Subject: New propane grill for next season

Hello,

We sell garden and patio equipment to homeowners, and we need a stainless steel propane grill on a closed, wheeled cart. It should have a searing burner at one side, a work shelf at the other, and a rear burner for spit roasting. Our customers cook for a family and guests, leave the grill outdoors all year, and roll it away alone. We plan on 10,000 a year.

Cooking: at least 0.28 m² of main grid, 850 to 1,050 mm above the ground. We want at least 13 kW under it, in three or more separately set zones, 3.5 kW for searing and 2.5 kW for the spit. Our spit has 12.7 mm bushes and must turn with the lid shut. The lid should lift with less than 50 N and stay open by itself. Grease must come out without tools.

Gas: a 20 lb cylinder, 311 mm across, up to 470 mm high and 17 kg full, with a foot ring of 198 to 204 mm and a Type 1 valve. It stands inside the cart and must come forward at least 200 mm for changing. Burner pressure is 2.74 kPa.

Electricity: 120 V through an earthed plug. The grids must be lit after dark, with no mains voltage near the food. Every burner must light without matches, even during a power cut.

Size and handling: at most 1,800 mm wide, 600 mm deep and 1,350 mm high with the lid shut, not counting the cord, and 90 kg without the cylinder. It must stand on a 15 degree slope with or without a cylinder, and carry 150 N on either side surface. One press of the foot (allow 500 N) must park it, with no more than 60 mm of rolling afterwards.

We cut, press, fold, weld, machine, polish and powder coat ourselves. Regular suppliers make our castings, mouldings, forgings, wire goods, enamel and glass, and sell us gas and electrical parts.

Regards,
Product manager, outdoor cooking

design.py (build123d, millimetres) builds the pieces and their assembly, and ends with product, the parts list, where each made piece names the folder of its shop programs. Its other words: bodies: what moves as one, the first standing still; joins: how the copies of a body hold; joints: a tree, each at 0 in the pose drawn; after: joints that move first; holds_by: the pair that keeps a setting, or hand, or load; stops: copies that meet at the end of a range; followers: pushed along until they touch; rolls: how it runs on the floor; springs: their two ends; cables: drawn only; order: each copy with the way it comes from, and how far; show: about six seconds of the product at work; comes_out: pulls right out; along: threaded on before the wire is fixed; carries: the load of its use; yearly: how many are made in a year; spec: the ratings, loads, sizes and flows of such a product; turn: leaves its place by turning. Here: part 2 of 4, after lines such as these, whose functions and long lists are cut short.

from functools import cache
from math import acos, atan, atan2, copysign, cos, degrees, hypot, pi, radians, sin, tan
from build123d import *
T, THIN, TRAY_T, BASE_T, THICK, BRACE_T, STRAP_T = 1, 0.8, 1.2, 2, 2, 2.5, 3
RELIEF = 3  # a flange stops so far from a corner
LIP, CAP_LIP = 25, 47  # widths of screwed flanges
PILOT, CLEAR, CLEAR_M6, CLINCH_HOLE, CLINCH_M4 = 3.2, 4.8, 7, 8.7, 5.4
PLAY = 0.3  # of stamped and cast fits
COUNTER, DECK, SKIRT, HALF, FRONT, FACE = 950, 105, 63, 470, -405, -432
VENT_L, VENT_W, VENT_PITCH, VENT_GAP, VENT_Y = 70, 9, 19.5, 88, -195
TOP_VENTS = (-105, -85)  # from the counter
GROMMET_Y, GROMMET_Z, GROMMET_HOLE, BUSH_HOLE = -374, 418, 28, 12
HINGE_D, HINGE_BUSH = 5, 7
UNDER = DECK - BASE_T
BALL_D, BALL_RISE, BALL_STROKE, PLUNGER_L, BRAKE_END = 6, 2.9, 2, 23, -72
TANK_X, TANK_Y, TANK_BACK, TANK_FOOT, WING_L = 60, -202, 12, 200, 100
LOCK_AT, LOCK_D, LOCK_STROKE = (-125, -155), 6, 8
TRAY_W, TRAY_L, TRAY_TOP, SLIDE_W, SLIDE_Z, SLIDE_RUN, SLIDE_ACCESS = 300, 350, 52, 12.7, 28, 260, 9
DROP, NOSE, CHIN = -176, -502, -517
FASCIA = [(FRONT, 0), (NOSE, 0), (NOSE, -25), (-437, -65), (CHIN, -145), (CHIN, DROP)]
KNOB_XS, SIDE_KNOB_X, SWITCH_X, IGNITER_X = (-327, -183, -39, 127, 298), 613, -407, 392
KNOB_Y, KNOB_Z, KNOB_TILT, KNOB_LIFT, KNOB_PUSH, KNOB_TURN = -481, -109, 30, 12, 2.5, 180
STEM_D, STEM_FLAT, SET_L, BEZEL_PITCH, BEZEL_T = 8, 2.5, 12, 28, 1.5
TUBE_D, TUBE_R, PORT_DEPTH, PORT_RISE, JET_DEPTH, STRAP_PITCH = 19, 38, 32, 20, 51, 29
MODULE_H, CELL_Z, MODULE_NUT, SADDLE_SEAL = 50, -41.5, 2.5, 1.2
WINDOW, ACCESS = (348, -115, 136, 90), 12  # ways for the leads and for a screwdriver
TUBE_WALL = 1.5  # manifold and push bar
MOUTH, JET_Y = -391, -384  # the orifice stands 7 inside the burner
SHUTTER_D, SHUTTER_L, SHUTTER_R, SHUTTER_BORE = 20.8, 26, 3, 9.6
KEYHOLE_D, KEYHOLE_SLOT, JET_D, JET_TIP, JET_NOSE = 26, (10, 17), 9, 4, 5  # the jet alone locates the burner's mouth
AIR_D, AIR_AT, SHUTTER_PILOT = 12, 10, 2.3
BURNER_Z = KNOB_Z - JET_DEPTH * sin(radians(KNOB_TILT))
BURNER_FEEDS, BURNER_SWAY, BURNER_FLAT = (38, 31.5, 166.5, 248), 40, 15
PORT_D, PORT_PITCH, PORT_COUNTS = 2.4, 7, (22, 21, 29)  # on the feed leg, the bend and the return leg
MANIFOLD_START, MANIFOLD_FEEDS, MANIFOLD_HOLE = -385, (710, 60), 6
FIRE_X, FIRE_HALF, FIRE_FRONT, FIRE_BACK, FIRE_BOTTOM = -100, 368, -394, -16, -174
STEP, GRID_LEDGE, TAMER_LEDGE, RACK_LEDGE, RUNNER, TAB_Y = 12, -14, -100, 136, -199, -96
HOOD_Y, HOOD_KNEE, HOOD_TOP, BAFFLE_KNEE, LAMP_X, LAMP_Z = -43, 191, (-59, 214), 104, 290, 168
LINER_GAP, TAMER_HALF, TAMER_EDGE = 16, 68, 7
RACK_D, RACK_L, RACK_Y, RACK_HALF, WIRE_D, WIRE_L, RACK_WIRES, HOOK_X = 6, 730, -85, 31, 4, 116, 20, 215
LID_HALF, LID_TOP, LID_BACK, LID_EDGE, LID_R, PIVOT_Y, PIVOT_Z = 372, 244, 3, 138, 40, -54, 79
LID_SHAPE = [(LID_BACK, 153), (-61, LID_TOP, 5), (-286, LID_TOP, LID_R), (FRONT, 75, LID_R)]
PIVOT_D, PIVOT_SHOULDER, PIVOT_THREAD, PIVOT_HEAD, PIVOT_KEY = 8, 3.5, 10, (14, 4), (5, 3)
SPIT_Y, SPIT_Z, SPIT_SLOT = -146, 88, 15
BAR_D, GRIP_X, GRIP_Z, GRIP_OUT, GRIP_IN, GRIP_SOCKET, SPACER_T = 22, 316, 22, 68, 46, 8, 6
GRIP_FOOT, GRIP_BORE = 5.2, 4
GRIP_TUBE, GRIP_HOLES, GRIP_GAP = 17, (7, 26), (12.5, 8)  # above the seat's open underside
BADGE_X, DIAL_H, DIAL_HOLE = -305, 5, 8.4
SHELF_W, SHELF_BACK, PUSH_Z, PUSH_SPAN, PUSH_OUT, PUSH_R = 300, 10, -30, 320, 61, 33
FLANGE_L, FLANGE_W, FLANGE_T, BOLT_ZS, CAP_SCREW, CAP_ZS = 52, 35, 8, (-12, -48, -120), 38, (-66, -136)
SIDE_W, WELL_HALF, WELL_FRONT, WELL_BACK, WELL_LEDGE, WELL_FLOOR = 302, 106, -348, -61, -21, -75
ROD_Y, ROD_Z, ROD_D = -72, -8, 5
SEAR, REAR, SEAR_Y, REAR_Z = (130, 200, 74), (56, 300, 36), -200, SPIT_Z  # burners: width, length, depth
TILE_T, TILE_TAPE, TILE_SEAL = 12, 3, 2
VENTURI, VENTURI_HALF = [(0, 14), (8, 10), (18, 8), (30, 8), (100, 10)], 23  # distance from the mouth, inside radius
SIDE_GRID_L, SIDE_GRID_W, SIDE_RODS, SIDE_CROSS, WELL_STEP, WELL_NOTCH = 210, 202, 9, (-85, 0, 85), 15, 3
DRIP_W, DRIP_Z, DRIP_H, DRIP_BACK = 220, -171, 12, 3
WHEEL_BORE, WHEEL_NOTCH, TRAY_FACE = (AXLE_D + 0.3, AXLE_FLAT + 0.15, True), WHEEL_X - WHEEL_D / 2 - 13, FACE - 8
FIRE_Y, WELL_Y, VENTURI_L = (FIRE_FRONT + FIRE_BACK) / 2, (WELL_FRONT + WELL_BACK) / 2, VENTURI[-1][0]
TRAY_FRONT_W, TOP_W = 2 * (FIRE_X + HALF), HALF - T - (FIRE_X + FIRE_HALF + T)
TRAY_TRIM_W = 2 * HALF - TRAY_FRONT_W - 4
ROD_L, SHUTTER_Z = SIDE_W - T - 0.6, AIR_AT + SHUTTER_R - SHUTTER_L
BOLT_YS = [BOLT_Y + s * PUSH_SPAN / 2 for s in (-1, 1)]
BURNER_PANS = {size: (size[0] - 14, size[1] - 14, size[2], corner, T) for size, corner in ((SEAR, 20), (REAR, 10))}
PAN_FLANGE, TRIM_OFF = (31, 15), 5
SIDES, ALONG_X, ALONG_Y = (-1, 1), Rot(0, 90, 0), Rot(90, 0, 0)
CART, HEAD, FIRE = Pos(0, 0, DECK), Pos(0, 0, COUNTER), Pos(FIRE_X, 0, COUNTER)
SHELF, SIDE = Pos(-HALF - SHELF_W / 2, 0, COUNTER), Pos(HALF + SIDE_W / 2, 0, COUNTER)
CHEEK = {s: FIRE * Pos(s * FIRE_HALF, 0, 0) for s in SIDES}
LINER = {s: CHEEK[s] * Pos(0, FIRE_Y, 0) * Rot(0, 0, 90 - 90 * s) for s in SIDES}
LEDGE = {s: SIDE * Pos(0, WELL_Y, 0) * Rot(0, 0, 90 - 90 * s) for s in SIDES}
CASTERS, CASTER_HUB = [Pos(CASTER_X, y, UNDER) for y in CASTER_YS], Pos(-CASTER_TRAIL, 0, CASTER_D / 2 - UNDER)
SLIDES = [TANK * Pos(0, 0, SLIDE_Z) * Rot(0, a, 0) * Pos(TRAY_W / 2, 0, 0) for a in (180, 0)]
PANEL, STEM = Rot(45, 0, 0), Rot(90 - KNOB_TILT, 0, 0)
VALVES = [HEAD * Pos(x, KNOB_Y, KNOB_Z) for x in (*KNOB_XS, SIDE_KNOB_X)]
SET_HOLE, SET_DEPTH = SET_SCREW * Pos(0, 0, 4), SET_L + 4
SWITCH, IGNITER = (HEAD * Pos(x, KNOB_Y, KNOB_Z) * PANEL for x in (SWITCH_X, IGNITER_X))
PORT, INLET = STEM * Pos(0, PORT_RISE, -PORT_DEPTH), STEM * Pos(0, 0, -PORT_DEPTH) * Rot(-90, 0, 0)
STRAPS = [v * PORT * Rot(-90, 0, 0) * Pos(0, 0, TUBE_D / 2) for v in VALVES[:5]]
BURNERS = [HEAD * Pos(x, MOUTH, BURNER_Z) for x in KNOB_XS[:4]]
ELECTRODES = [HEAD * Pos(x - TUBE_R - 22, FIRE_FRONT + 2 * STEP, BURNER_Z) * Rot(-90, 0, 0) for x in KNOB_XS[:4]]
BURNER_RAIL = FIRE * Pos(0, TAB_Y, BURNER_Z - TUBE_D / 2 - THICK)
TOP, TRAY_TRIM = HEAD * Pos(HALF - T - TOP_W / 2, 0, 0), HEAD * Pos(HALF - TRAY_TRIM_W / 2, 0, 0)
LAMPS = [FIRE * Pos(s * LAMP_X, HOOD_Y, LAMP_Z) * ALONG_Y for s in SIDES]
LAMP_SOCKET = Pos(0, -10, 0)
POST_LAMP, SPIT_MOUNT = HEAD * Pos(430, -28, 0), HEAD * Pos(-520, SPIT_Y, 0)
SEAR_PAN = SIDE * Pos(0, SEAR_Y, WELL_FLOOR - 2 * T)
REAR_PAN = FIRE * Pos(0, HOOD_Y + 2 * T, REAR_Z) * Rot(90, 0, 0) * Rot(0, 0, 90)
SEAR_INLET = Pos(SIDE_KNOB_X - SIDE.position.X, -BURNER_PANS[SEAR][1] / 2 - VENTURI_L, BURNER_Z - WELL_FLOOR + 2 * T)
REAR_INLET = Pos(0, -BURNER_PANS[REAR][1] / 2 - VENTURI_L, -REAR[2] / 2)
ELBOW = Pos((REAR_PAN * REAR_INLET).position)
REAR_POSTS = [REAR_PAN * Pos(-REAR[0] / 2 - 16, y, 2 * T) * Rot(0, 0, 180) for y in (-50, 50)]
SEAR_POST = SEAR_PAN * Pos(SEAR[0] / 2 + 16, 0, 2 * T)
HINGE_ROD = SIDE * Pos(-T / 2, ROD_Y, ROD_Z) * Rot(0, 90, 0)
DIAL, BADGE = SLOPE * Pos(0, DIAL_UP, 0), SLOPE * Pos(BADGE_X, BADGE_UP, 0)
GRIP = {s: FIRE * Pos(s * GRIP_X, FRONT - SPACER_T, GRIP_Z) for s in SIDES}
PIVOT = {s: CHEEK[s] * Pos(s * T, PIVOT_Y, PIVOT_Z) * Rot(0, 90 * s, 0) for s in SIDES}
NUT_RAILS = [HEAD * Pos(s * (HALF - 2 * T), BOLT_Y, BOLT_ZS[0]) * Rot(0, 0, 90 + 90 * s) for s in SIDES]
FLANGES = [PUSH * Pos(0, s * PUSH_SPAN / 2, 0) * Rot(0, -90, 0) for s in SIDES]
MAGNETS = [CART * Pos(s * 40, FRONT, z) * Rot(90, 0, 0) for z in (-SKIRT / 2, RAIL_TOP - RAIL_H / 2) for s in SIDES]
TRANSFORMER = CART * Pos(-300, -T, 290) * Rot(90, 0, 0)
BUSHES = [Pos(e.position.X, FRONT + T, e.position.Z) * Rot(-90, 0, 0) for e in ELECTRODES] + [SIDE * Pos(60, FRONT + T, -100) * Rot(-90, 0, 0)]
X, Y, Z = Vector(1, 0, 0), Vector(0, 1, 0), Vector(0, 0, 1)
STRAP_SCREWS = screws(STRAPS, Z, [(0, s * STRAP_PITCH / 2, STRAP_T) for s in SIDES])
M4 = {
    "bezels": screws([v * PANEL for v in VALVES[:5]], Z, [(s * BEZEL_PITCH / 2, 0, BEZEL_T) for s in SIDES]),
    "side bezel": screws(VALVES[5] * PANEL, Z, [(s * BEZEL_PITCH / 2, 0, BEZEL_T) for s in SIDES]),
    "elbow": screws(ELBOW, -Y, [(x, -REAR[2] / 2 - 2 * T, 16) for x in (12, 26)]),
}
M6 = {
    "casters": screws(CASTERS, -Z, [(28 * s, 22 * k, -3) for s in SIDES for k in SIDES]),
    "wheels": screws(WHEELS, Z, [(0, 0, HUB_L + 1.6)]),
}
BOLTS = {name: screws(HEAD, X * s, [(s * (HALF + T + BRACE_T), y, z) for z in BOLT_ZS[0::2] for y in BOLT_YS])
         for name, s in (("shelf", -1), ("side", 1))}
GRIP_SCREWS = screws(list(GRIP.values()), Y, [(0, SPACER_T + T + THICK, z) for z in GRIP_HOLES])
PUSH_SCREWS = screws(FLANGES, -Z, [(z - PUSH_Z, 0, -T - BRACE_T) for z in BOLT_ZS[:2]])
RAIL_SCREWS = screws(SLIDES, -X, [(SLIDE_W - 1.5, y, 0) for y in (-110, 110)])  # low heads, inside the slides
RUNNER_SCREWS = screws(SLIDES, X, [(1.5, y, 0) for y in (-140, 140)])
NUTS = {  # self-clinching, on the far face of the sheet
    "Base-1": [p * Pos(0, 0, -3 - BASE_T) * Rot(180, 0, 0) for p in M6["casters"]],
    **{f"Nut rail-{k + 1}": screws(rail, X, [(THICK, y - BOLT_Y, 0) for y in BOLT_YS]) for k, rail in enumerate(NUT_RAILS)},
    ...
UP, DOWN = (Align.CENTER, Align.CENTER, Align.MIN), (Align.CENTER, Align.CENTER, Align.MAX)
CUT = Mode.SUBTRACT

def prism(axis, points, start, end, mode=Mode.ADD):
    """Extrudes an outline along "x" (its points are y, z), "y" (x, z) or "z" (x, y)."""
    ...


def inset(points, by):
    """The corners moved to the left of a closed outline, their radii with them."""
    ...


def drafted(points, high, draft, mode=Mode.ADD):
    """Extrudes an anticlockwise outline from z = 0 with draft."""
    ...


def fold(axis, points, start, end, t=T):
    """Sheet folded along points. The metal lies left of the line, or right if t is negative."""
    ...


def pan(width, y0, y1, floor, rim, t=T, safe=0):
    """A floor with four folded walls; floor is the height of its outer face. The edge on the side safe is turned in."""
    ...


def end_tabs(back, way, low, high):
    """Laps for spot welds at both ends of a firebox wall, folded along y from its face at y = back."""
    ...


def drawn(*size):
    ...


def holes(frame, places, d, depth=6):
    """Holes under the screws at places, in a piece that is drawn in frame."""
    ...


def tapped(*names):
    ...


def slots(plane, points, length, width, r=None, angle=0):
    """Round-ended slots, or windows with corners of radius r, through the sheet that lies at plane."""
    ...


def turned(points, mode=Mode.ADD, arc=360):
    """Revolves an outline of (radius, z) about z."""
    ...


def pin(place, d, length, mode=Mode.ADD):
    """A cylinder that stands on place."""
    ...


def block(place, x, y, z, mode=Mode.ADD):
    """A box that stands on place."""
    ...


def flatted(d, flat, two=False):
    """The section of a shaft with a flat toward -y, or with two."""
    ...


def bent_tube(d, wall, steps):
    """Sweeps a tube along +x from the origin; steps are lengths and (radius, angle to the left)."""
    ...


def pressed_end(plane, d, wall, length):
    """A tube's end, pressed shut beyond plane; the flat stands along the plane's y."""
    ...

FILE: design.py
# Control panels and gas supply
def fascia(width):
    fold("x", [(FRONT, -12), *FASCIA, (CHIN + 27, DROP)], T - width / 2, width / 2 - T)


def valve_holes(frame, valves, bezel_screws):
    holes(frame, [v * PANEL for v in valves], 14)
    holes(frame, bezel_screws, CLEAR)


@cache
def make_control_panel():
    with BuildPart() as panel:
        fascia(2 * HALF)
        valve_holes(HEAD, VALVES[:5], M4["bezels"])
        slots(Plane(HEAD.inverse() * SWITCH), [(0, 0)], 13.2, 19.5, 0.5)
        holes(HEAD, [IGNITER], 18.4)
        holes(HEAD, tapped("tray trim"), PILOT)
    return panel.part

@cache
def make_shelf_panel():
    with BuildPart() as panel:
        fascia(SHELF_W)
    return panel.part


@cache
def make_side_control_panel():
    with BuildPart() as panel:
        fascia(SIDE_W)
        valve_holes(SIDE, VALVES[5:], M4["side bezel"])
    return panel.part


@cache
def make_end_cap(s):
    """Closes the left (-1) or right (1) end of each of the three panels."""
    with BuildPart() as cap:
        prism("x", [(FRONT - 2, 0), *[(*p, 2) for p in FASCIA[1:]], (FRONT - 2, DROP)], 0, -s * T)
        fold("z", [(0, FRONT - 10), (0, FRONT), (-s * CAP_LIP, FRONT)], DROP, -15, s * T)
        holes(HEAD * Pos(s * HALF, 0, 0), tapped("control panel"), PILOT)
    return cap.part


@cache
def make_front_baffle():
    with BuildPart() as baffle:
        prism("y", [(-HALF, DROP + RELIEF), (HALF, DROP + RELIEF), (HALF, -T), (-HALF, -T)], FRONT, FRONT + T)
        fold("x", [(FRONT - 18, DROP), (FRONT + T, DROP), (FRONT + T, DROP + 20)], CAP_LIP + RELIEF - HALF, HALF - CAP_LIP - RELIEF)
        holes(HEAD, [b * Rot(-90, 0, 0) for b in BURNERS], TUBE_D + 9, 14)  # for the orifices and their air
        holes(HEAD, BUSHES[:4], BUSH_HOLE)
        slots(Plane.XZ.offset(-FRONT), [WINDOW[:2]], *WINDOW[2:], 10)
        holes(HEAD, tapped("control panel"), CLEAR)
    return baffle.part


@cache
def make_manifold():
    with BuildPart() as tube:
        bent_tube(TUBE_D, TUBE_WALL, [MANIFOLD_FEEDS[0], (TUBE_R, 90), MANIFOLD_FEEDS[1]])
        for x in KNOB_XS:
            pin(Pos(x - MANIFOLD_START, 0, 0) * STEM * Rot(90, 0, 0), MANIFOLD_HOLE, TUBE_D, CUT)
    return tube.part


@cache
def make_valve_strap():
    with BuildPart() as strap:
        with BuildSketch():
            RectangleRounded(16, STRAP_PITCH + 14, 3)
        extrude(amount=STRAP_T)
        holes(STRAPS[0], STRAP_SCREWS[:2], CLEAR)
    return strap.part


@cache
def make_bezel():
    with BuildPart() as bezel:
        turned([(6, 0), (28, 0), (28, BEZEL_T), (26, 18), (24.3, 18), (23.7, BEZEL_T, 1), (6, BEZEL_T)])
        split(bisect_by=Plane(PANEL.inverse() * STEM).offset(KNOB_LIFT - KNOB_PUSH - PLAY), keep=Keep.BOTTOM)
        holes(VALVES[0] * PANEL, M4["bezels"][:2], CLEAR)
    return bezel.part


@cache
def make_knob(machined=True):
    with BuildPart() as knob:
        turned([(0, 22), (0, 19.5), (6, 19.5), (14.5, 19.5, 1), (15.6, 7), (20.3, 7, 1), (20.6, 0), (23, 0), (23, 2), (22.7, 9.5, 1),
                (18, 9.5, 1), (16.6, 22, 2.5)])
        with Locations((0, 0, 2)):
            Cone(7.4, 8, 18, align=UP)
        extrude(flatted(STEM_D + 0.4, STEM_FLAT + 0.2), 17, taper=0.55, mode=CUT)
        if machined:
            holes(Pos(), [SET_HOLE], 4, SET_DEPTH)  # M4
        with PolarLocations(23.2, 30, 6):  # grip
            Cone(0.9, 1.5, 10, align=UP, mode=CUT)
        with Locations((0, 9.5, 22)):  # pointer
            Cone(3.5, 2.8, 0.8, align=UP)
    return knob.part


# Firebox
def tamer_notches(y):
    """Notches in the ledge whose edge lies at y; the tamers' turned-down edges drop into them."""
    with Locations([(x - FIRE_X + s * (TAMER_HALF + THIN / 2), y, TAMER_LEDGE) for x in KNOB_XS[:4] for s in SIDES]):
        Box(3, 16, 2 * TAMER_EDGE + 4, mode=CUT)

@cache
def make_firebox_front():
    y, half = FIRE_FRONT, FIRE_HALF - RELIEF
    with BuildPart() as wall:
        fold("x", [(y + 2 * STEP, FIRE_BOTTOM), (y + 2 * STEP, TAMER_LEDGE), (y + STEP, TAMER_LEDGE), (y + STEP, GRID_LEDGE),
                   (y, GRID_LEDGE), (y, 0), (FRONT, 0)], -half, half)
        end_tabs(y + STEP - T, 1, -85, -40)
        end_tabs(y + 2 * STEP - T, 1, FIRE_BOTTOM, -135)
        tamer_notches(y + 2 * STEP)
        with BuildSketch(Plane.XZ.offset(-y - 2 * STEP)) as keyholes:  # stand clear of the shutters and their screws
            with Locations([(x - FIRE_X, BURNER_Z) for x in KNOB_XS[:4]]):
                Circle(KEYHOLE_D / 2)
                Rectangle(*KEYHOLE_SLOT, align=(Align.CENTER, Align.MIN))
            fillet(keyholes.vertices().filter_by(lambda v: v.Y > BURNER_Z + 1), 1.5)
        extrude(amount=3, both=True, mode=CUT)
        holes(FIRE, ELECTRODES, 8)
        holes(FIRE, tapped("electrodes"), PILOT)
        holes(FIRE, [p * Pos(0, 0, 35) for p in tapped("control panel")[:2]], ACCESS, 20)
    return wall.part

@cache
def make_firebox_back():
    y, half = FIRE_BACK, FIRE_HALF - RELIEF
    with BuildPart() as wall:
        fold("x", [(y, 15), (y, GRID_LEDGE), (y - STEP, GRID_LEDGE), (y - STEP, TAMER_LEDGE), (y - 2 * STEP, TAMER_LEDGE),
                   (y - 2 * STEP, FIRE_BOTTOM)], -half, half)
        end_tabs(y - STEP + T, -1, -85, -40)
        end_tabs(y - 2 * STEP + T, -1, FIRE_BOTTOM, -135)
        tamer_notches(y - 2 * STEP)
        slots(Plane.XZ.offset(2 * STEP - y), [(-half, BOLT_ZS[2])], 14, 16, 2)  # round the shelf's nut
    return wall.part


@cache
def make_hood_back():
    """The rear wall of the cooking chamber. Only the tile, the electrodes' tips and the lamps stand in front of it."""
    with BuildPart() as wall:
        fold("x", [HOOD_TOP, (HOOD_Y, HOOD_KNEE), (HOOD_Y, 32), (FIRE_BACK - T, 18), (FIRE_BACK - T, 2)], RELIEF - FIRE_HALF, FIRE_HALF - RELIEF)
        end_tabs(HOOD_Y, 1, 40, 160)
        slots(Plane.XZ.offset(-HOOD_Y), [(0, REAR_Z)], REAR[1] + 10, REAR[0] + 10, 1)
        holes(FIRE, tapped("lamps", "rear burner", "rear posts") + M4["elbow"], CLEAR)
        holes(FIRE, REAR_POSTS, 8)
        holes(FIRE, [p * LAMP_SOCKET for p in LAMPS], BUSH_HOLE)
    return wall.part


@cache
def make_rear_baffle():
    """Covers the shaft behind the firebox, which holds the rear burner's gas line, its air inlet and the leads.
    The flue gas leaves above it, under the lid's rear edge."""
    with BuildPart() as baffle:
        fold("x", [(HOOD_Y + 2.5, HOOD_KNEE - 4), (0, BAFFLE_KNEE), (0, -38)], T - FIRE_HALF, FIRE_HALF - T)
        slots(Plane.XZ, [(k * 130, z) for k in range(-2, 3) for z in (45, 65, 85)], 100, VENT_W)
        holes(FIRE, tapped("baffle sides", "baffle foot"), CLEAR)
    return baffle.part


@cache
def make_liner():
    """Stands off the firebox's side, with air behind it. Its lower edge drips into the grease pan and keeps that from tipping."""
    x, low, rail = -LINER_GAP - T, DROP - 1, abs(TAB_Y - FIRE_Y)
    top = FIRE_BACK - FIRE_Y - 2
    mid, foot = top + 2 - STEP, top + 2 - 2 * STEP
    side = [(foot - RELIEF, low), (foot - RELIEF, TAMER_LEDGE + 1), (mid - RELIEF, TAMER_LEDGE + 1), (mid - RELIEF, -RELIEF)]
    with BuildPart() as liner:
        prism("x", side + [(-y, z) for y, z in side[::-1]], x, x + T)
        fold("y", [(0, 0), (x, 0), (x, GRID_LEDGE + 1)], -top, top)
        for half, z0, z1 in ((mid, CAP_ZS[0] + 10, GRID_LEDGE - 4), (foot, CAP_ZS[1] + 10, TAMER_LEDGE - 6)):  # laps for spot welds
            fold("z", [(x - 16, -half), (x + T, -half), (x + T, half), (x - 16, half)], z0, z1)
        slots(Plane.YZ.offset(x), [(s * rail, low) for s in SIDES], 28, 66, 2)  # over the burner rail
        holes(LINER[1], [p * Pos(0, 0, LINER_GAP + 3) for p in tapped("firebox right")], ACCESS)
    return liner.part


@cache
def make_firebox_side(s):
    front, back, step, slot = FIRE_FRONT - T, -RELIEF, FIRE_BACK - STEP + T, SPIT_SLOT / 2
    with BuildPart() as side:
        prism("x", [(front, RUNNER + 5), (step, RUNNER + 5), (step, GRID_LEDGE - T), (back, GRID_LEDGE - T), (back, 147),
                    (-58, 228, 8), (SPIT_Y + slot, 122, 3), (SPIT_Y + slot, SPIT_Z - slot, 7),
                    (SPIT_Y - slot, SPIT_Z - slot, 7), (SPIT_Y - slot, 102, 2), (-232, 0, 5), (front, 0)], 0, s * T)
        fold("y", [(-s * 20, RUNNER), (0, RUNNER), (0, RUNNER + 20)], front, step, -s * T)  # the grease tray's runner
        fold("z", [(s * T, -20), (s * T, 0), (-s * 20, 0)], 2, BAFFLE_KNEE - 6, s * T)  # for the rear baffle
        slots(Plane.YZ, [(-74, z) for z in (12, 32)], 98, 8)
        if s < 0:  # in line with the cart's vents
            slots(Plane.YZ, [(VENT_Y + k * VENT_GAP, z) for k in (-1, 0, 1) for z in TOP_VENTS], VENT_L, VENT_W)
        holes(CHEEK[s], [PIVOT[s]], 6.2)
        holes(CHEEK[s], tapped("firebox left", "firebox right"), CLEAR)
        holes(CHEEK[s], tapped("baffle sides"), PILOT)
        holes(CHEEK[s], BOLTS["shelf"][:2], CLEAR_M6)
        holes(CHEEK[s], NUTS["Left firebox side-1"], CLINCH_HOLE)
    return side.part


@cache
def make_burner_rail():
    with BuildPart() as rail:
        fold("x", [(12, -12), (12, 0), (-12, 0), (-12, -12)], -FIRE_HALF, FIRE_HALF)
        holes(BURNER_RAIL, tapped("burners"), PILOT)
    return rail.part


@cache
def make_rack_ledge():
    lip = RACK_HALF + RACK_D
    with BuildPart() as ledge:
        fold("y", [(0, -16), (0, 0), (-20, 0)], 4 - lip, lip - 4)
        fold("x", [(-lip, 6), (-lip, -T), (lip, -T), (lip, 6)], -20, -4)  # the lips keep the rack from sliding off
    return ledge.part


@cache
def make_rack_hook():
    """Lies over the rack's rear rod, so that the rack cannot tip."""
    with BuildPart() as hook:
        fold("x", [(-19, 0), (0, 0), (0, 18)], -10, 10)
    return hook.part


def burner_ports():
    """One unbroken row along the outside of the U, so that the flame runs from the electrode to every port."""
    a, b, c, _ = BURNER_FEEDS
    sway, (feed, bend, back) = radians(BURNER_SWAY), PORT_COUNTS
    centre = Pos(a + 2 * TUBE_R * sin(sway) + b * cos(sway) + c, TUBE_R - 2 * TUBE_R * (1 - cos(sway)) - b * sin(sway))
    places = [Pos(-k * PORT_PITCH, 0) for k in range(feed, 0, -1)] + [Rot(0, 0, 180 * k / bend) for k in range(bend)]
    places += [Pos(-k * PORT_PITCH, 0) * Rot(0, 0, 180) for k in range(back)]
    return [centre * p * Pos(0, -TUBE_R - TUBE_D / 2) * ALONG_Y for p in places]


@cache
def make_burner():
    """Along +x from its mouth, where the air enters by two windows."""
    a, b, c, d = BURNER_FEEDS
    shut = BURNER_FLAT + 1.2 * TUBE_D
    with BuildPart() as burner:
        end = bent_tube(TUBE_D, T, [a, (TUBE_R, -BURNER_SWAY), b, (TUBE_R, BURNER_SWAY), c, (TUBE_R, 180), d - shut])
        pressed_end(Plane(end, x_dir=Y, z_dir=-X), TUBE_D, T, BURNER_FLAT)
        holes(Pos(), [p * Pos(0, 0, 1) for p in burner_ports()], PORT_D)
        holes(Pos(), [Pos(AIR_AT, -TUBE_D, 0) * ALONG_Y], AIR_D, 2 * TUBE_D)
        holes(Pos(), [Pos(AIR_AT, 0, TUBE_D / 2 + 1)], SHUTTER_PILOT)
    return burner.part


def shutter_face(under):
    """All that lies above the inner (under = 0) or the outer face (under = THIN) of the drawn cup; it is trimmed at z = 0."""
    r, floor, back = SHUTTER_D / 2 - THIN + under, THIN - SHUTTER_L - under, THIN - under
    with BuildPart() as form:
        turned([(0, floor), (r, floor, SHUTTER_R - back), (r, TRIM_OFF - under, 4 * THIN + back), (40, TRIM_OFF - under),
                (40, TRIM_OFF + 20), (0, TRIM_OFF + 20)])
    return form.part


@cache
def make_air_shutter():
    """A cup on the burner's mouth. It centres the orifice; turned under its screw, it covers more or less of the windows."""
    with BuildPart() as cup:
        add(shutter_face(THIN))
        add(shutter_face(0), mode=CUT)
        split(bisect_by=Plane.XY, keep=Keep.BOTTOM)
        Hole(SHUTTER_BORE / 2)
        holes(Pos(), [Pos(TUBE_D, 0, SHUTTER_Z) * ALONG_X], AIR_D, 2 * TUBE_D)
        with Locations((0, -SHUTTER_D / 2, SHUTTER_Z)):  # slot for the screw
            Box(SHUTTER_D, 6, 3.2, mode=CUT)
    return cup.part


@cache
def make_burner_tab():
    with BuildPart() as tab:
        prism("z", [(-9, -8, 3), (9, -8, 3), (9, 27, 3), (-9, 27, 3)], -THICK, 0)
        holes(Pos(), [Pos()], CLEAR)
    return tab.part


@cache
def make_flame_tamer():
    half = (FIRE_BACK - FIRE_FRONT) / 2 - STEP - 2
    with BuildPart() as tamer:
        left = [(-TAMER_HALF, -TAMER_EDGE), (-TAMER_HALF, 0), (-44, 0)]
        fold("y", [*left, (0, 25), *[(-x, z) for x, z in left[::-1]]], -half, half, THIN)
        with GridLocations(2 * TAMER_HALF, 2 * half, 2, 2):  # only the flat lies on the ledges
            Box(2 * RELIEF, 8, 3 * TAMER_EDGE, mode=CUT)
        slots(Plane.XY, [(s * 57, y) for s in SIDES for y in (-135, 135)], 36, 8, angle=90)
    return tamer.part


@cache
def make_tray(size):
    """Drawn, so that its corners hold the grease; the flange is trimmed off."""
    with BuildPart() as tray:
        drawn(*size)
        split(bisect_by=Plane.XY.offset(-TRIM_OFF), keep=Keep.BOTTOM)
    return tray.part


def tray_lip(width, top):
    fold("x", [(TRAY_FACE, RUNNER + 3), (TRAY_FACE, top), (CHIN, top), (CHIN, RUNNER), (CHIN + 10, RUNNER)], -width / 2, width / 2, THIN)


@cache
def make_tray_front():
    with BuildPart() as front:
        tray_lip(TRAY_FRONT_W, DROP - 1)
    return front.part


@cache
def make_tray_trim():
    with BuildPart() as trim:
        tray_lip(TRAY_TRIM_W, DROP)
        holes(TRAY_TRIM, tapped("tray trim"), CLEAR)
    return trim.part


@cache
def make_top_panel():
    half = TOP_W / 2
    with BuildPart() as panel:
        fold("y", [(half, -60), (half, 0), (-half, 0), (-half, -56)], FRONT + RELIEF, -RELIEF)
        fold("x", [(0, GRID_LEDGE - T), (0, 0), (FRONT, 0)], RELIEF - half, half - RELIEF)
        holes(TOP, tapped("firebox right"), PILOT)
        holes(TOP, BOLTS["side"][:2], CLEAR_M6)
        holes(TOP, [POST_LAMP], 10.4)
    return panel.part


# Infrared burners: a frame clamps a ceramic tile on a gasket on a drawn pan
def flange_holes(size, d):
    """Place and diameter of each hole in a burner's flange: the screws' of diameter d, and the electrodes'."""
    frame, posts, seats = ((SEAR_PAN, [SEAR_POST], tapped("sear burner", "sear post")) if size == SEAR else
                           (REAR_PAN, REAR_POSTS, tapped("rear burner", "rear posts")))
    spots = [(p, d) for p in seats] + [(p, 8) for p in posts]
    return [(Pos(*list((frame.inverse() * p).position)[:2], T), d) for p, d in spots]


def pan_holes(size):
    inlet, d = (SEAR_INLET, CLEAR) if size == SEAR else (REAR_INLET, PILOT)
    return [(inlet * Pos(0, VENTURI_L, 0) * ALONG_Y, 2 * VENTURI[-1][1])] + flange_holes(size, d)


@cache
def make_burner_pan(size):
    with BuildPart() as body:
        drawn(*BURNER_PANS[size])
        with BuildSketch():
            RectangleRounded(*[side + 2 * rim for side, rim in zip(BURNER_PANS[size], PAN_FLANGE)], 3)
        extrude(amount=-size[2], mode=Mode.INTERSECT)
        for place, d in pan_holes(size):
            holes(Pos(), [place], d)
    return body.part


def venturi_face(under, rows=VENTURI, half=VENTURI_HALF):
    """All that lies above the inner (under = 0) or the outer face (under = THIN) of a half venturi, along y from its mouth."""
    with BuildPart() as form:
        for y, r in rows:
            with BuildSketch(Plane.XZ.offset(-y)) as section:
                Circle(r + under)
                with Locations((0, -under)):
                    Rectangle(2 * half, 20 + under, align=(Align.CENTER, Align.MIN))
                fillet(section.vertices().filter_by(lambda v: -under - 0.1 < v.Y < 0.1 and abs(v.X) < half - 1), 3 * THIN - under)
        loft(ruled=True)
    return form.part


@cache
def make_venturi():
    """One of two like halves, spot welded along their flanges: bell mouth, throat and diffuser."""
    with BuildPart() as shell:
        add(venturi_face(THIN))
        add(venturi_face(0), mode=CUT)
    return shell.part


@cache
def make_tile_frame(size):
    half, edge, end, top = size[0] / 2 + 3.5, size[0] / 2 + 24, size[1] / 2 + 3.5, TILE_SEAL + TILE_T + T
    with BuildPart() as cover:
        fold("y", [(edge, T), (half, T), (half, top), (-half, top), (-half, T), (-edge, T)], RELIEF - end, end - RELIEF)
        fold("x", [(end, 0), (end, top), (-end, top), (-end, 0)], RELIEF - half, half - RELIEF)
        slots(Plane.XY.offset(top), [(0, 0)], size[0] - 12, size[1] - 12, 3)
        for place, d in flange_holes(size, CLEAR):
            holes(Pos(), [place], d)
    return cover.part


# Lid
@cache
def make_lid_skin():
    with BuildPart() as skin:
        fold("x", [(LID_BACK, LID_EDGE), *LID_SHAPE, (FRONT, 0), (FIRE_FRONT - 1, 0)], T - LID_HALF, LID_HALF - T)
        holes(FIRE, GRIP_SCREWS, CLEAR)
        holes(FIRE, [DIAL], DIAL_HOLE)
    return skin.part


@cache
def make_lid_end():
    # The rear edge of the slot falls back by 5.5, so that it swings past a spit's 12.7 mm bush
    slot, low = SPIT_SLOT / 2, 44
    with BuildPart() as end:
        prism("x", [*LID_SHAPE, (FRONT, 1), (SPIT_Y - slot, 1), (SPIT_Y - slot, SPIT_Z + slot, 7), (SPIT_Y + slot, SPIT_Z + slot, 7),
                    (SPIT_Y + slot, PIVOT_Z), (SPIT_Y + slot + 5.5, low, 5), (LID_BACK, low, 30)], -T / 2, T / 2)
        pin(Pos(-T, PIVOT_Y, PIVOT_Z) * Rot(0, 90, 0), PIVOT_D + PLAY, 2 * T, CUT)
    return end.part


@cache
def make_pivot_screw():
    """Tightened on its shoulder, which is the journal of the lid."""
    with BuildPart() as screw:
        r, head, top = PIVOT_D / 2, PIVOT_HEAD[0] / 2, PIVOT_SHOULDER + PIVOT_HEAD[1]
        turned([(0, -PIVOT_THREAD), (3, -PIVOT_THREAD), (3, 0), (r, 0), (r, PIVOT_SHOULDER), (head, PIVOT_SHOULDER), (head, top, 1.5), (0, top)])
        with BuildSketch(Plane.XY.offset(top)):
            RegularPolygon(PIVOT_KEY[0] / 2, 6, major_radius=False)
        extrude(amount=-PIVOT_KEY[1], mode=CUT)
    return screw.part


@cache
def make_lid_seat(s, machined=True):  # flat underneath, where the die parts
    nose, heel, inner, stop = -GRIP_OUT - 15, 15 - GRIP_OUT, -GRIP_IN, GRIP_SOCKET - GRIP_IN + 0.4
    roof = Plane((0, 0, 37), z_dir=(0, -0.07, 1))
    with BuildPart() as hollow:  # cored from below; the tube ends against a rib
        drafted([(17, -GRIP_FOOT, 2), (-20, -GRIP_FOOT, 2), (-31.5, heel - 3, 8), (inner + 3, heel - 3, 2), (inner + 3, nose + 3, 2), (-16, nose + 3, 7)], 36, 1.5)
        split(bisect_by=roof.offset(-3), keep=Keep.BOTTOM)
        fillet(hollow.faces().sort_by(Axis.Z)[-1].edges(), 0.8)
        drafted([(stop, -GRIP_OUT - 0.8), (0, -GRIP_OUT - 0.8), (0, 0.8 - GRIP_OUT), (stop, 0.8 - GRIP_OUT)], 36, -0.8, CUT)
    with BuildPart() as seat:
        drafted([(24, 3), (-21, 3), (-34, heel + 2, 8), (inner - 3, heel), (inner - 3, nose), (-14, nose, 10)], 40, 1.5)
        split(bisect_by=roof, keep=Keep.BOTTOM)
        fillet(seat.faces().sort_by(Axis.Z)[-1].edges(), 2.5)
        split(bisect_by=Plane.XZ, keep=Keep.TOP)
        split(bisect_by=Plane.YZ.offset(inner), keep=Keep.TOP)
        add(hollow.part, mode=CUT)
        block(Pos(0, 0, GRIP_GAP[0]), 60, 8, GRIP_GAP[1], CUT)  # air gap against the heat
        pin(Pos(inner, -GRIP_OUT, GRIP_TUBE) * Rot(0, 90, 0), BAR_D + PLAY, GRIP_BORE, CUT)
        if machined:
            holes(Pos(), [Pos(0, 0, z) * Rot(-90, 0, 0) for z in GRIP_HOLES], 4, GRIP_FOOT + 2)  # M4
    return seat.part if s > 0 else seat.part.mirror(Plane.YZ)


@cache
def make_handle_backing():
    with BuildPart() as plate:
        prism("y", [(-50, -19, 3), (50, -19, 3), (50, 38, 3), (-50, 38, 3)], SPACER_T + T, SPACER_T + T + THICK)
        holes(GRIP[1], GRIP_SCREWS[2:], CLEAR)
    return plate.part


@cache
def make_dial_bezel():
    with BuildPart() as bezel:
        shape = [(-22, -31, 3), (22, -31, 3), (22, 22, 21.5), (-22, 22, 21.5)]
        drafted(shape, DIAL_H, 5)
        drafted(inset(shape, 2), 3, 5, CUT)
        fillet(bezel.edges(Select.LAST).group_by(Axis.Z)[-1], 0.5)
        Cone(7, 7.4, 4, align=UP)
        Cone((DIAL_HOLE + PLAY) / 2, DIAL_HOLE / 2, DIAL_H, align=UP, mode=CUT)
    return bezel.part


@cache
def make_badge():
    with BuildPart() as badge:
        with BuildSketch():
            RectangleRounded(82, 28, 3)
        extrude(amount=THICK)
    return badge.part

# Shelf and side burner
@cache
def make_shelf():
    with BuildPart() as shelf:
        pan(SHELF_W, FRONT, SHELF_BACK, 0, DROP, safe=-1)
        prism("x", [(-320, DROP - 1), (-85, DROP - 1), (-85, -35, 10), (-320, -35, 10)], SHELF_W / 2 - 2, SHELF_W / 2 + 1, CUT)
        holes(SHELF, BOLTS["shelf"] + PUSH_SCREWS, CLEAR_M6)
        holes(SHELF, tapped("shelf panel"), CLEAR)
        holes(SHELF, tapped("spit bracket"), PILOT)
    return shelf.part


@cache
def make_spit_bracket():
    """The spit's motor hangs on the two tines, and the spit passes between them."""
    high = SPIT_Z + 20
    with BuildPart() as bracket:
        fold("y", [(0, high), (0, 0), (40, 0)], -32, 32, THICK)
        slots(Plane.YZ, [(0, high)], 60, 20, angle=90)
        fillet(bracket.edges().filter_by(Axis.X).group_by(Axis.Z)[-1], 3)
        holes(SPIT_MOUNT, tapped("spit bracket"), CLEAR)
    return bracket.part


@cache
def make_corner_brace():
    """Ties two walls of a shelf together and takes the bolts. Both legs are alike, so that it fits every corner."""
    near, far = -T - BOLT_YS[1], BOLT_YS[0] - FRONT - T
    with BuildPart() as brace:
        fold("z", [(0, far + 11), (0, 0), (far + 11, 0)], DRIP_Z + DRIP_H + 3, -RELIEF, BRACE_T)
        for leg in (Plane.XZ, Plane.YZ):
            slots(leg, [((near + far) / 2, z) for z in BOLT_ZS], far - near + CLEAR_M6, CLEAR_M6)
            holes(Pos(), [leg.location * Pos(CAP_SCREW - T, z, 3) for z in CAP_ZS], CLEAR)
    return brace.part


@cache
def make_nut_rail():
    half = PUSH_SPAN / 2 + 9
    with BuildPart() as rail:
        fold("y", [(0, 9), (0, -22), (14, -22)], -half, half, THICK)
        holes(NUT_RAILS[0], NUTS["Nut rail-1"], CLINCH_HOLE)
    return rail.part

@cache
def make_push_bar():
    with BuildPart() as bar:
        leg = PUSH_OUT - PUSH_R
        bent_tube(BAR_D, TUBE_WALL, [leg, (PUSH_R, 90), PUSH_SPAN - 2 * PUSH_R, (PUSH_R, 90), leg])
    return bar.part


@cache
def make_push_bar_flange():
    with BuildPart() as flange:
        Box(FLANGE_L, FLANGE_W, FLANGE_T, align=UP)
        holes(FLANGES[0], PUSH_SCREWS[:2], 6, 2 * FLANGE_T)  # M6
    return flange.part


@cache
def make_side_housing():
    with BuildPart() as housing:
        pan(SIDE_W, FRONT, 0, 0, DROP, safe=1)
        slots(Plane.XY, [(0, WELL_Y)], 2 * WELL_HALF, WELL_BACK - WELL_FRONT, 1)
        slots(Plane.XZ, [(0, DRIP_Z + DRIP_H / 2 + 0.5)], DRIP_W + 2, DRIP_H + 1, 1)  # for the drip tray
        slots(Plane.XZ, [(s * VENT_GAP / 2, z) for s in SIDES for z in (-90, -110, -130)], VENT_L, VENT_W)
        holes(SIDE, [SEAR_PAN * SEAR_INLET * Rot(-90, 0, 0)], TUBE_D + 9, 14)
        holes(SIDE, BUSHES[4:], BUSH_HOLE)
        holes(SIDE, [HINGE_ROD * Pos(0, 0, 3 - SIDE_W / 2)], ROD_D + 2 * PLAY)
        holes(SIDE, BOLTS["side"], CLEAR_M6)
        holes(SIDE, tapped("side panel"), CLEAR)
    return housing.part


@cache
def make_burner_ledge():
    x, wall, half = WELL_HALF, WELL_HALF - WELL_STEP, (WELL_BACK - WELL_FRONT) / 2
    with BuildPart() as ledge:
        fold("y", [(x + 20, -T), (x, -T), (x, WELL_LEDGE), (wall, WELL_LEDGE), (wall, WELL_FLOOR), (SEAR[0] / 2 + 7, WELL_FLOOR)], -half - 10, half + 10)
        for y in SIDE_CROSS:  # the grid's cross rods lie in notches
            block(Pos(0, y, WELL_LEDGE - WELL_NOTCH), SIDE_GRID_W + 3, ROD_D + 1, 2 * WELL_NOTCH, CUT)
        for frame in LEDGE.values():
            holes(frame, tapped("sear burner", "sear post"), PILOT)
            holes(frame, [SEAR_POST], 8)
            holes(frame, [HINGE_ROD * Pos(0, 0, s * x + 3) for s in SIDES], ROD_D + 2 * PLAY)
    return ledge.part


@cache
def make_drip_runner():
    """A channel from wall to wall of the side housing; the front wall stops the tray."""
    x, top, half = DRIP_W / 2 + 1, DRIP_Z + DRIP_H + 1, -FRONT / 2 - T
    with BuildPart() as runner:
        fold("y", [(x - 14, DRIP_Z), (x, DRIP_Z), (x, top), (x - 7, top)], -half, half, -T)
    return runner.part


@cache
def make_drip_pull():
    with BuildPart() as pull:
        fold("x", [(DRIP_BACK + 16, DRIP_Z + 30), (DRIP_BACK, DRIP_Z + 30), (DRIP_BACK, DRIP_Z)], -60, 60, THIN)
    return pull.part


@cache
def make_side_lid():
    half, back, crease, lip = WELL_HALF - 1, WELL_BACK - 2, -308, -336
    with BuildPart() as lid:
        fold("x", [(back, 0), (crease, 0), (lip + 11, WELL_LEDGE + T), (lip, WELL_LEDGE + T), (lip, 0), (WELL_FRONT + 1, 0)], 2 - half, half - 2)
        fold("y", [(half, -14), (half, 0), (-half, 0), (-half, -14)], crease + RELIEF, back)
        holes(SIDE, [HINGE_ROD * Pos(0, 0, s * half + 3) for s in SIDES], ROD_D + PLAY)
    return lid.part


# Bought parts. Valves, slides, casters, gas fittings and electrics show their mountings and passages only; the cylinder is
# solid, the tiles lack their fine holes, and the contact spring is a plain ring at its fitted height
@cache
def make_screw(d, length, head, high, point=False):
    with BuildPart() as screw:
        tip = [(0.4, -length), (d / 2, 0.8 * d - length)] if point else [(d / 2 - 0.5, -length), (d / 2, 0.5 - length)]
        turned([(0, -length), *tip, (d / 2, 0), (head / 2, 0), (head / 2, high * 0.45), (head * 0.3, high), (0, high)])
        for size in ((head * 0.5, head * 0.12), (head * 0.12, head * 0.5)):
            block(Pos(0, 0, high * 0.4), *size, high, CUT)
    return screw.part


@cache
def make_button_screw():
    with BuildPart() as screw:
        turned([(0, -8), (1.5, -8), (2, -7.5), (2, 0), (3.8, 0), (3.8, 0.4), (2.8, 1.6), (1.6, 2.2), (0, 2.2)])
        with BuildSketch(Plane.XY.offset(2.2)):
            RegularPolygon(1.25, 6, major_radius=False)
        extrude(amount=-1.5, mode=CUT)
    return screw.part


@cache
def make_hinge_pin():
    r, length = HINGE_D / 2, 14
    with BuildPart() as clevis:
        turned([(0, -length), (r - 0.8, -length), (r, 0.8 - length), (r, 0), (4, 0), (4, 2), (0, 2)])
    return clevis.part


@cache
def make_dowel(d, length):
    with BuildPart() as dowel:
        Cylinder(d / 2, length, align=UP)
        chamfer(dowel.edges().filter_by(GeomType.CIRCLE), d / 10)
    return dowel.part


@cache
def make_door_bush():
    bore, hole = HINGE_D / 2 + 0.05, HINGE_BUSH / 2
    with BuildPart() as bush:
        turned([(bore, -1), (5.5, -1), (5.5, 0), (hole, 0), (hole, THIN), (hole + 0.3, THIN), (hole - 0.2, 3), (bore, 3)])
    return bush.part


@cache
def make_plunger():
    """The body of a ball plunger, with the ball's centre at the origin."""
    nose, r = BALL_D / 2 - BALL_STROKE, BALL_D / 2
    with BuildPart() as body:
        turned([(0, -r - BALL_STROKE), (r + 0.05, -r - BALL_STROKE), (r + 0.05, 0.3), (r - 0.15, nose), (3.5, nose), (5, nose - 1.5),
                (5, nose - PLUNGER_L), (0, nose - PLUNGER_L)])
        with BuildSketch(Plane.XY.offset(nose - PLUNGER_L)):
            RegularPolygon(2.5, 6, major_radius=False)
        extrude(amount=4, mode=CUT)
    return body.part


@cache
def make_ball():
    with BuildPart() as ball:
        Sphere(BALL_D / 2)
    return ball.part


@cache
def make_lock_body():
    bore = LOCK_D / 2 + 0.05
    with BuildPart() as body:
        turned([(bore, -45), (6, -45), (6, 0), (9, 0), (9, 6), (bore, 6), (bore, -20), (4.6, -20), (4.6, -23 - LOCK_STROKE), (bore, -23 - LOCK_STROKE)])
    return body.part


@cache
def make_lock_pin():
    """Its tip rides up the base's ramp as the tray is pushed home, and its cone finds the hole."""
    r, tip, collar = LOCK_D / 2, -TRAY_TOP - 5, -23 - LOCK_STROKE
    with BuildPart() as bolt:
        turned([(0, tip), (1, tip), (r, tip + 3), (r, collar), (4.5, collar), (4.5, collar + 3), (r, collar + 3), (r, 6), (6, 6), (6, 16),
                (12, 19, 1), (12, 24, 2), (0, 24)])
    return bolt.part


@cache
def make_set_screw():
    with BuildPart() as screw:
        turned([(0, -SET_L), (1.5, -SET_L), (2, 0.5 - SET_L), (2, 0), (0, 0)])
        with BuildSketch():
            RegularPolygon(1, 6, major_radius=False)
        extrude(amount=-2.5, mode=CUT)
    return screw.part


@cache
def make_ring(bore, d, high):
    with BuildPart() as ring:
        turned([(bore / 2, 0), (d / 2, 0), (d / 2, high), (bore / 2, high)])
    return ring.part


@cache
def make_nut(d, across, high):
    with BuildPart() as nut:
        with BuildSketch():
            RegularPolygon(across / 2, 6, major_radius=False)
            Circle(d / 2, mode=CUT)
        extrude(amount=high)
    return nut.part


@cache
def make_clinch_nut(d=6, hole=CLINCH_HOLE, across=11, high=4):
    with BuildPart() as nut:
        turned([(d / 2, -0.9), (hole / 2, -0.9), (hole / 2, 0), (across / 2, 0), (across / 2, high), (d / 2, high)])
    return nut.part


@cache
def make_bolt(length):
    with BuildPart() as bolt:
        turned([(0, -length), (2.4, -length), (3, 0.6 - length), (3, 0), (0, 0)])
        with BuildSketch():
            RegularPolygon(5, 6, major_radius=False)
        extrude(amount=4)
    return bolt.part


@cache
def make_wing_screw():
    with BuildPart() as screw:
        turned([(0, -WING_L), (3, -WING_L), (3, 0), (6, 0), (5, 8), (0, 8)])
        prism("y", [(-4, 1), (4, 1), (16, 12, 3), (10, 18, 3), (0, 8), (-10, 18, 3), (-16, 12, 3)], -1.2, 1.2)
    return screw.part


@cache
def make_caster_plate():
    with BuildPart() as plate:
        block(Pos(0, 0, -3), 72, 60, 3)
        turned([(0, -3), (0, -17), (9, -17), (9, -14), (5, -14), (5, -8), (22, -8), (22, -3)])  # race and kingpin
        holes(CASTERS[0], M6["casters"][:4], CLEAR_M6)
    return plate.part


@cache
def make_caster_fork():
    with BuildPart() as fork:
        pin(Pos(0, 0, -14), 44, 6)
        x, z = CASTER_HUB.position.X, CASTER_HUB.position.Z
        prism("y", [(20, -14), (-24, -14), (x - 10, z - 9, 6), (x + 8, z - 9, 6)], -15.5, 15.5)
        block(Pos(0, 0, -UNDER), 120, 26, UNDER - 14, CUT)
        Hole(5.1)
        pin(CASTER_HUB * Rot(90, 0, 0) * Pos(0, 0, -17), 8, 34)
    return fork.part


@cache
def make_slide_rail():
    with BuildPart() as rail:
        prism("y", [(3, 17.5), (SLIDE_W, 17.5), (SLIDE_W, -17.5), (3, -17.5), (3, -13), (4.5, -13), (4.5, -16), (SLIDE_W - 1.5, -16),
                    (SLIDE_W - 1.5, 16), (4.5, 16), (4.5, 13), (3, 13)], -TRAY_L / 2, TRAY_L / 2)
        for y in (TRAY_L / 2 - 2, TRAY_L / 2 - 10 - SLIDE_RUN):  # end stops
            for z in (-11.2, 7.7):
                block(Pos(SLIDE_W - 4, y, z), 7, 4, 3.5)
        holes(SLIDES[1], RAIL_SCREWS, 4.5)
        holes(SLIDES[1], [p * Pos(0, 0, SLIDE_W) for p in RUNNER_SCREWS], SLIDE_ACCESS)
    return rail.part


@cache
def make_slide_runner():
    with BuildPart() as runner:
        prism("y", [(0, 12.8), (4.7, 12.8), (4.7, 15.9), (8, 15.9), (8, 11.5), (1.5, 11.5), (1.5, -11.5), (8, -11.5), (8, -15.9),
                    (4.7, -15.9), (4.7, -12.8), (0, -12.8)], -TRAY_L / 2, TRAY_L / 2 - 4)
        for z in (-11.5, 7):
            block(Pos(4.5, TRAY_L / 2 - 6, z), 7, 4, 4.5)
        holes(SLIDES[1], RUNNER_SCREWS, 4.5)
        holes(SLIDES[1], [p * Pos(0, 0, SLIDE_W) for p in RAIL_SCREWS], SLIDE_ACCESS)
    return runner.part


@cache
def make_valve(kind):
    """The body of a plug valve: "main" and "rear" sit on the manifold, "side" takes a hose."""
    jet = Pos((STEM * Pos(0, 0, -JET_DEPTH)).position) * Rot(-90, 0, 0)
    reach = JET_Y - KNOB_Y - jet.position.Y
    with BuildPart() as body:
        pin(STEM * Pos(0, 0, -57), 18, 52)
        block(PANEL * Pos(0, 0, -T - 6), 40, 18, 6)
        block(STEM * Pos(-13, -4, -24), 10, 10, 12)  # ignition switch
        pin(jet, JET_D, reach)
        if kind == "main":  # the nose leads the air shutter onto the jet
            with Locations(jet * Pos(0, 0, reach - JET_NOSE)):
                Cylinder(JET_D / 2, JET_NOSE, align=UP, mode=CUT)
                Cone(JET_D / 2, JET_TIP / 2, JET_NOSE, align=UP)
        if kind == "side":
            block(INLET, 14, 14, 19)
            pin(INLET * Pos(0, 0, 13) * Rot(0, 90, 0), 9.5, 30)
            pin(INLET * Pos(0, 0, 13) * Rot(0, 90, 0), 4, 30, CUT)
            pin(INLET, 4, 15, CUT)
        else:
            block(INLET * Pos(0, 0, 6), 16, STRAP_PITCH + 9, PORT_RISE + TUBE_D / 2 - 6.5)
            pin(PORT * Pos(-8, 0, 0) * Rot(0, 90, 0), TUBE_D, 16, CUT)
            block(INLET * Pos(0, 0, PORT_RISE), 16, TUBE_D, TUBE_D, CUT)
            add(make_saddle_seal(13, 0.5), mode=CUT)
            pin(INLET, MANIFOLD_HOLE - PLAY, PORT_RISE - 7)  # nipple
            pin(INLET, 4, PORT_RISE, CUT)
            holes(VALVES[0], STRAP_SCREWS[:2], 4, 15)
        pin(STEM * Pos(0, 0, -46), 10.1, 36, CUT)
        pin(STEM * Pos(0, 0, -JET_DEPTH - 1), 4, 10, CUT)
        pin(STEM * Pos(0, 0, -10), STEM_D + 0.1, 15, CUT)
        add(STEM * make_stop_lug(KNOB_TURN + 20, 0.1), mode=CUT)
        pin(jet, 3.5, reach - 1.5, CUT)
        pin(jet, {"main": 1.05, "side": 1.15, "rear": 3}[kind], reach, CUT)  # orifice
        holes(VALVES[0], M4["bezels"][:2], 4, 10)
    return body.part


@cache
def make_saddle_seal(d, squeeze):
    """A washer round the valve's nipple, curved to the manifold and drawn into it by its squeeze."""
    tube = PORT * Pos(-8, 0, 0) * Rot(0, 90, 0)
    with BuildPart() as seal:
        pin(INLET, d, PORT_RISE)
        pin(tube, TUBE_D + 2 * SADDLE_SEAL, 16, Mode.INTERSECT)
        pin(tube, TUBE_D - 2 * squeeze, 16, CUT)
        pin(INLET, MANIFOLD_HOLE - PLAY, PORT_RISE, CUT)
    return seal.part


def make_stop_lug(arc, play):
    with BuildPart() as lug:
        turned([(3, -16 - play), (7 + play, -16 - play), (7 + play, -13 + play), (3, -13 + play)], arc=arc)
    return Rot(0, 0, 170) * lug.part


@cache
def make_valve_plug():
    """Shut as drawn; its port meets the inlet at 90 degrees, and a fine groove feeds the low flame beyond."""
    with BuildPart() as plug:
        turned([(2, -45.95), (5, -45.95), (5, -10.05), (STEM_D / 2, -10.05), (STEM_D / 2, KNOB_LIFT + 17), (0, KNOB_LIFT + 17),
                (0, 3 - PORT_DEPTH), (2, 3 - PORT_DEPTH)])
        add(make_stop_lug(20, 0))
        block(Pos(0, -STEM_FLAT - 2, KNOB_LIFT), STEM_D, 4, 17, CUT)
        pin(Pos(0, 0, -PORT_DEPTH) * Rot(0, 90, 0) * Rot(0, 0, 45), 3.5, 6, CUT)
        with BuildSketch(Plane.XY.offset(-PORT_DEPTH - 0.5)):
            with Locations((2.5, -3)):
                Rectangle(7, 6.5)
            Circle(4.3, mode=CUT)
        extrude(amount=1, mode=CUT)
    return plug.part


@cache
def make_tee():
    """A socket for the manifold, and two 3/8 in flare ends (5/8-18 UNF)."""
    with BuildPart() as tee:
        block(Pos(0, 9, -12), 24, 38, 24)
        pin(Pos(0, 16, -30), 15.9, 20)
        pin(Pos(0, 26, 0) * Rot(-90, 0, 0), 15.9, 20)
        pin(Pos(0, 0, 0) * Rot(90, 0, 0), TUBE_D + 0.1, 10, CUT)
        pin(Rot(-90, 0, 0), 7, 46, CUT)
        pin(Pos(0, 16, -30), 7, 30, CUT)
    return tee.part


@cache
def make_elbow():
    with BuildPart() as elbow:
        block(Pos(19, (7 - REAR[2] / 2 - T) / 2, -8), 24, REAR[2] / 2 + T + 7, 30)
        pin(Pos(8, 0, 0) * Rot(0, -90, 0), 9, 17)
        pin(Pos(19, 0, -24), 11, 16)
        pin(Pos(19, 0, -24), 4, 26, CUT)
        pin(Pos(19, 0, 0) * Rot(0, -90, 0), 4, 26.5, CUT)
        pin(Pos(19, 0, 0) * Rot(0, -90, 0), 0.95, 30, CUT)
        holes(ELBOW, M4["elbow"], 4, 12)
    return elbow.part


@cache
def make_electrode(reach, crank):
    """A ceramic post on a bracket; the tip of its wire is cranked along x, and its lead starts behind the wall."""
    tail, side = 12, -14
    with BuildPart() as electrode:
        pin(Pos(0, 0, -tail), 7, tail + reach * 0.6)
        block(Pos(0, side / 2, 0), 10, abs(side) + 12, T)
        pin(Pos(), 2, reach + 1)
        pin(Pos(0, 0, reach) * Rot(0, copysign(90, crank), 0), 1.8, abs(crank))
        holes(Pos(), [Pos(0, side, T)], CLEAR)
    return electrode.part


@cache
def make_tile(size):
    with BuildPart() as tile:
        Box(size[0] + 2, size[1] + 2, TILE_T, align=UP)
    return tile.part


@cache
def make_tile_gasket(size):
    with BuildPart() as gasket:
        with BuildSketch():
            Rectangle(size[0] + 5, size[1] + 5)
            RectangleRounded(size[0] - 6, size[1] - 6, BURNER_PANS[size][3] + 4, mode=CUT)
        extrude(amount=TILE_TAPE)
    return gasket.part


@cache
def make_igniter():
    with BuildPart() as module:
        block(Pos(8, 0, -T - MODULE_H), 44, 28, MODULE_H)
        pin(Pos(0, 0, -T), 18, 9 + MODULE_NUT)
        pin(Pos(0, 0, CELL_Z - 5), 14.8, 60, CUT)
    return module.part


@cache
def make_igniter_cap():
    with BuildPart() as cap:
        turned([(9, 0), (11, 0), (10.5, 11, 1.5), (0, 11), (0, 6.3), (4, 6.3), (4, 8.5), (9, 8.5)])
        with PolarLocations(11.2, 16):
            Cylinder(0.8, 12, align=UP, mode=CUT)
    return cap.part


@cache
def make_cell():
    with BuildPart() as cell:
        turned([(0, 0), (7.15, 0), (7.15, 49.1), (2.55, 49.1), (2.55, 50.3), (0, 50.3)])
    return cell.part


@cache
def make_switch():
    with BuildPart() as switch:
        Box(21, 15, 2, align=UP)
        Box(19, 12.7, 11, align=DOWN)
        Box(7.8, 4.8, 17.1, align=DOWN)
        prism("y", [(-8.3, 2), (8.3, 2), (8.3, 5), (0, 3), (-8.3, 3)], -5, 5)
    return switch.part

@cache
def make_lamp():
    with BuildPart() as lamp:
        with BuildSketch():
            RectangleRounded(76, 40, 5)
        extrude(amount=20, taper=8)
        pin(LAMP_SOCKET * Pos(0, 0, -6), BUSH_HOLE - 1, 6)  # ceramic socket
        holes(LAMPS[0], tapped("lamps")[:2], PILOT, 12)
    return lamp.part


@cache
def make_post_lamp():
    """Its hollow tail passes the top panel and takes a nut; its head looks at the searing grid."""
    with BuildPart() as lamp:
        pin(Pos(0, 0, -14), 10, 14)
        pin(Pos(), 40, 4)
        pin(Pos(), 12, 190)
        pin(Plane(origin=(0, 0, 190), z_dir=(1, -1, -1.2)).location, 36, 40)
    return lamp.part


@cache
def make_transformer():
    with BuildPart() as transformer:
        Box(120, 60, 3, align=UP)
        Box(86, 66, 52, align=UP)
        holes(TRANSFORMER, tapped("transformer"), PILOT)
    return transformer.part


@cache
def make_gland():
    with BuildPart() as gland:
        turned([(4.2, -8), (8, -8), (8, 0), (10.6, 0), (10.6, 19), (7.6, 25), (4.2, 25)])
    return gland.part


@cache
def make_plug():
    with BuildPart() as plug:
        Box(34, 26, 26, align=UP)
        for y in (-6.35, 6.35):  # NEMA 5-15: two blades and the earth pin
            block(Pos(25, y, 14.75), 16, 1.5, 6.3)
        pin(Pos(16, 0, 6) * Rot(0, 90, 0), 4.8, 22)
    return plug.part


@cache
def make_earth_lug():
    with BuildPart() as lug:
        pin(Pos(), 8, 0.8)
        block(Pos(6, 0, 0), 8, 4, 0.8)
        block(Pos(12, 0, 0), 8, 4, 3.5)
        Hole(2.15)
    return lug.part


@cache
def make_magnet():
    with BuildPart() as catch:
        Box(42, 14, FRONT - FACE - THIN, align=UP)
        holes(MAGNETS[0], tapped("magnets")[:2], PILOT, 12)
    return catch.part


@cache
def make_grommet():
    hole = GROMMET_HOLE / 2
    with BuildPart() as grommet:
        turned([(5.5, -2), (12, -2), (13, -4), (hole, -4), (hole + 1.5, -T / 2), (hole, -T / 2), (hole, T / 2), (18, T / 2), (18, 4, 1.5),
                (13, 4), (12, 2), (5.5, 2)])
    return grommet.part


@cache
def make_bush():
    hole = BUSH_HOLE / 2
    with BuildPart() as bush:
        turned([(3, -3), (hole, -3), (hole + 1, -T), (hole, -T), (hole, 0), (hole + 2, 0), (hole + 2, 2), (3, 2)])
    return bush.part
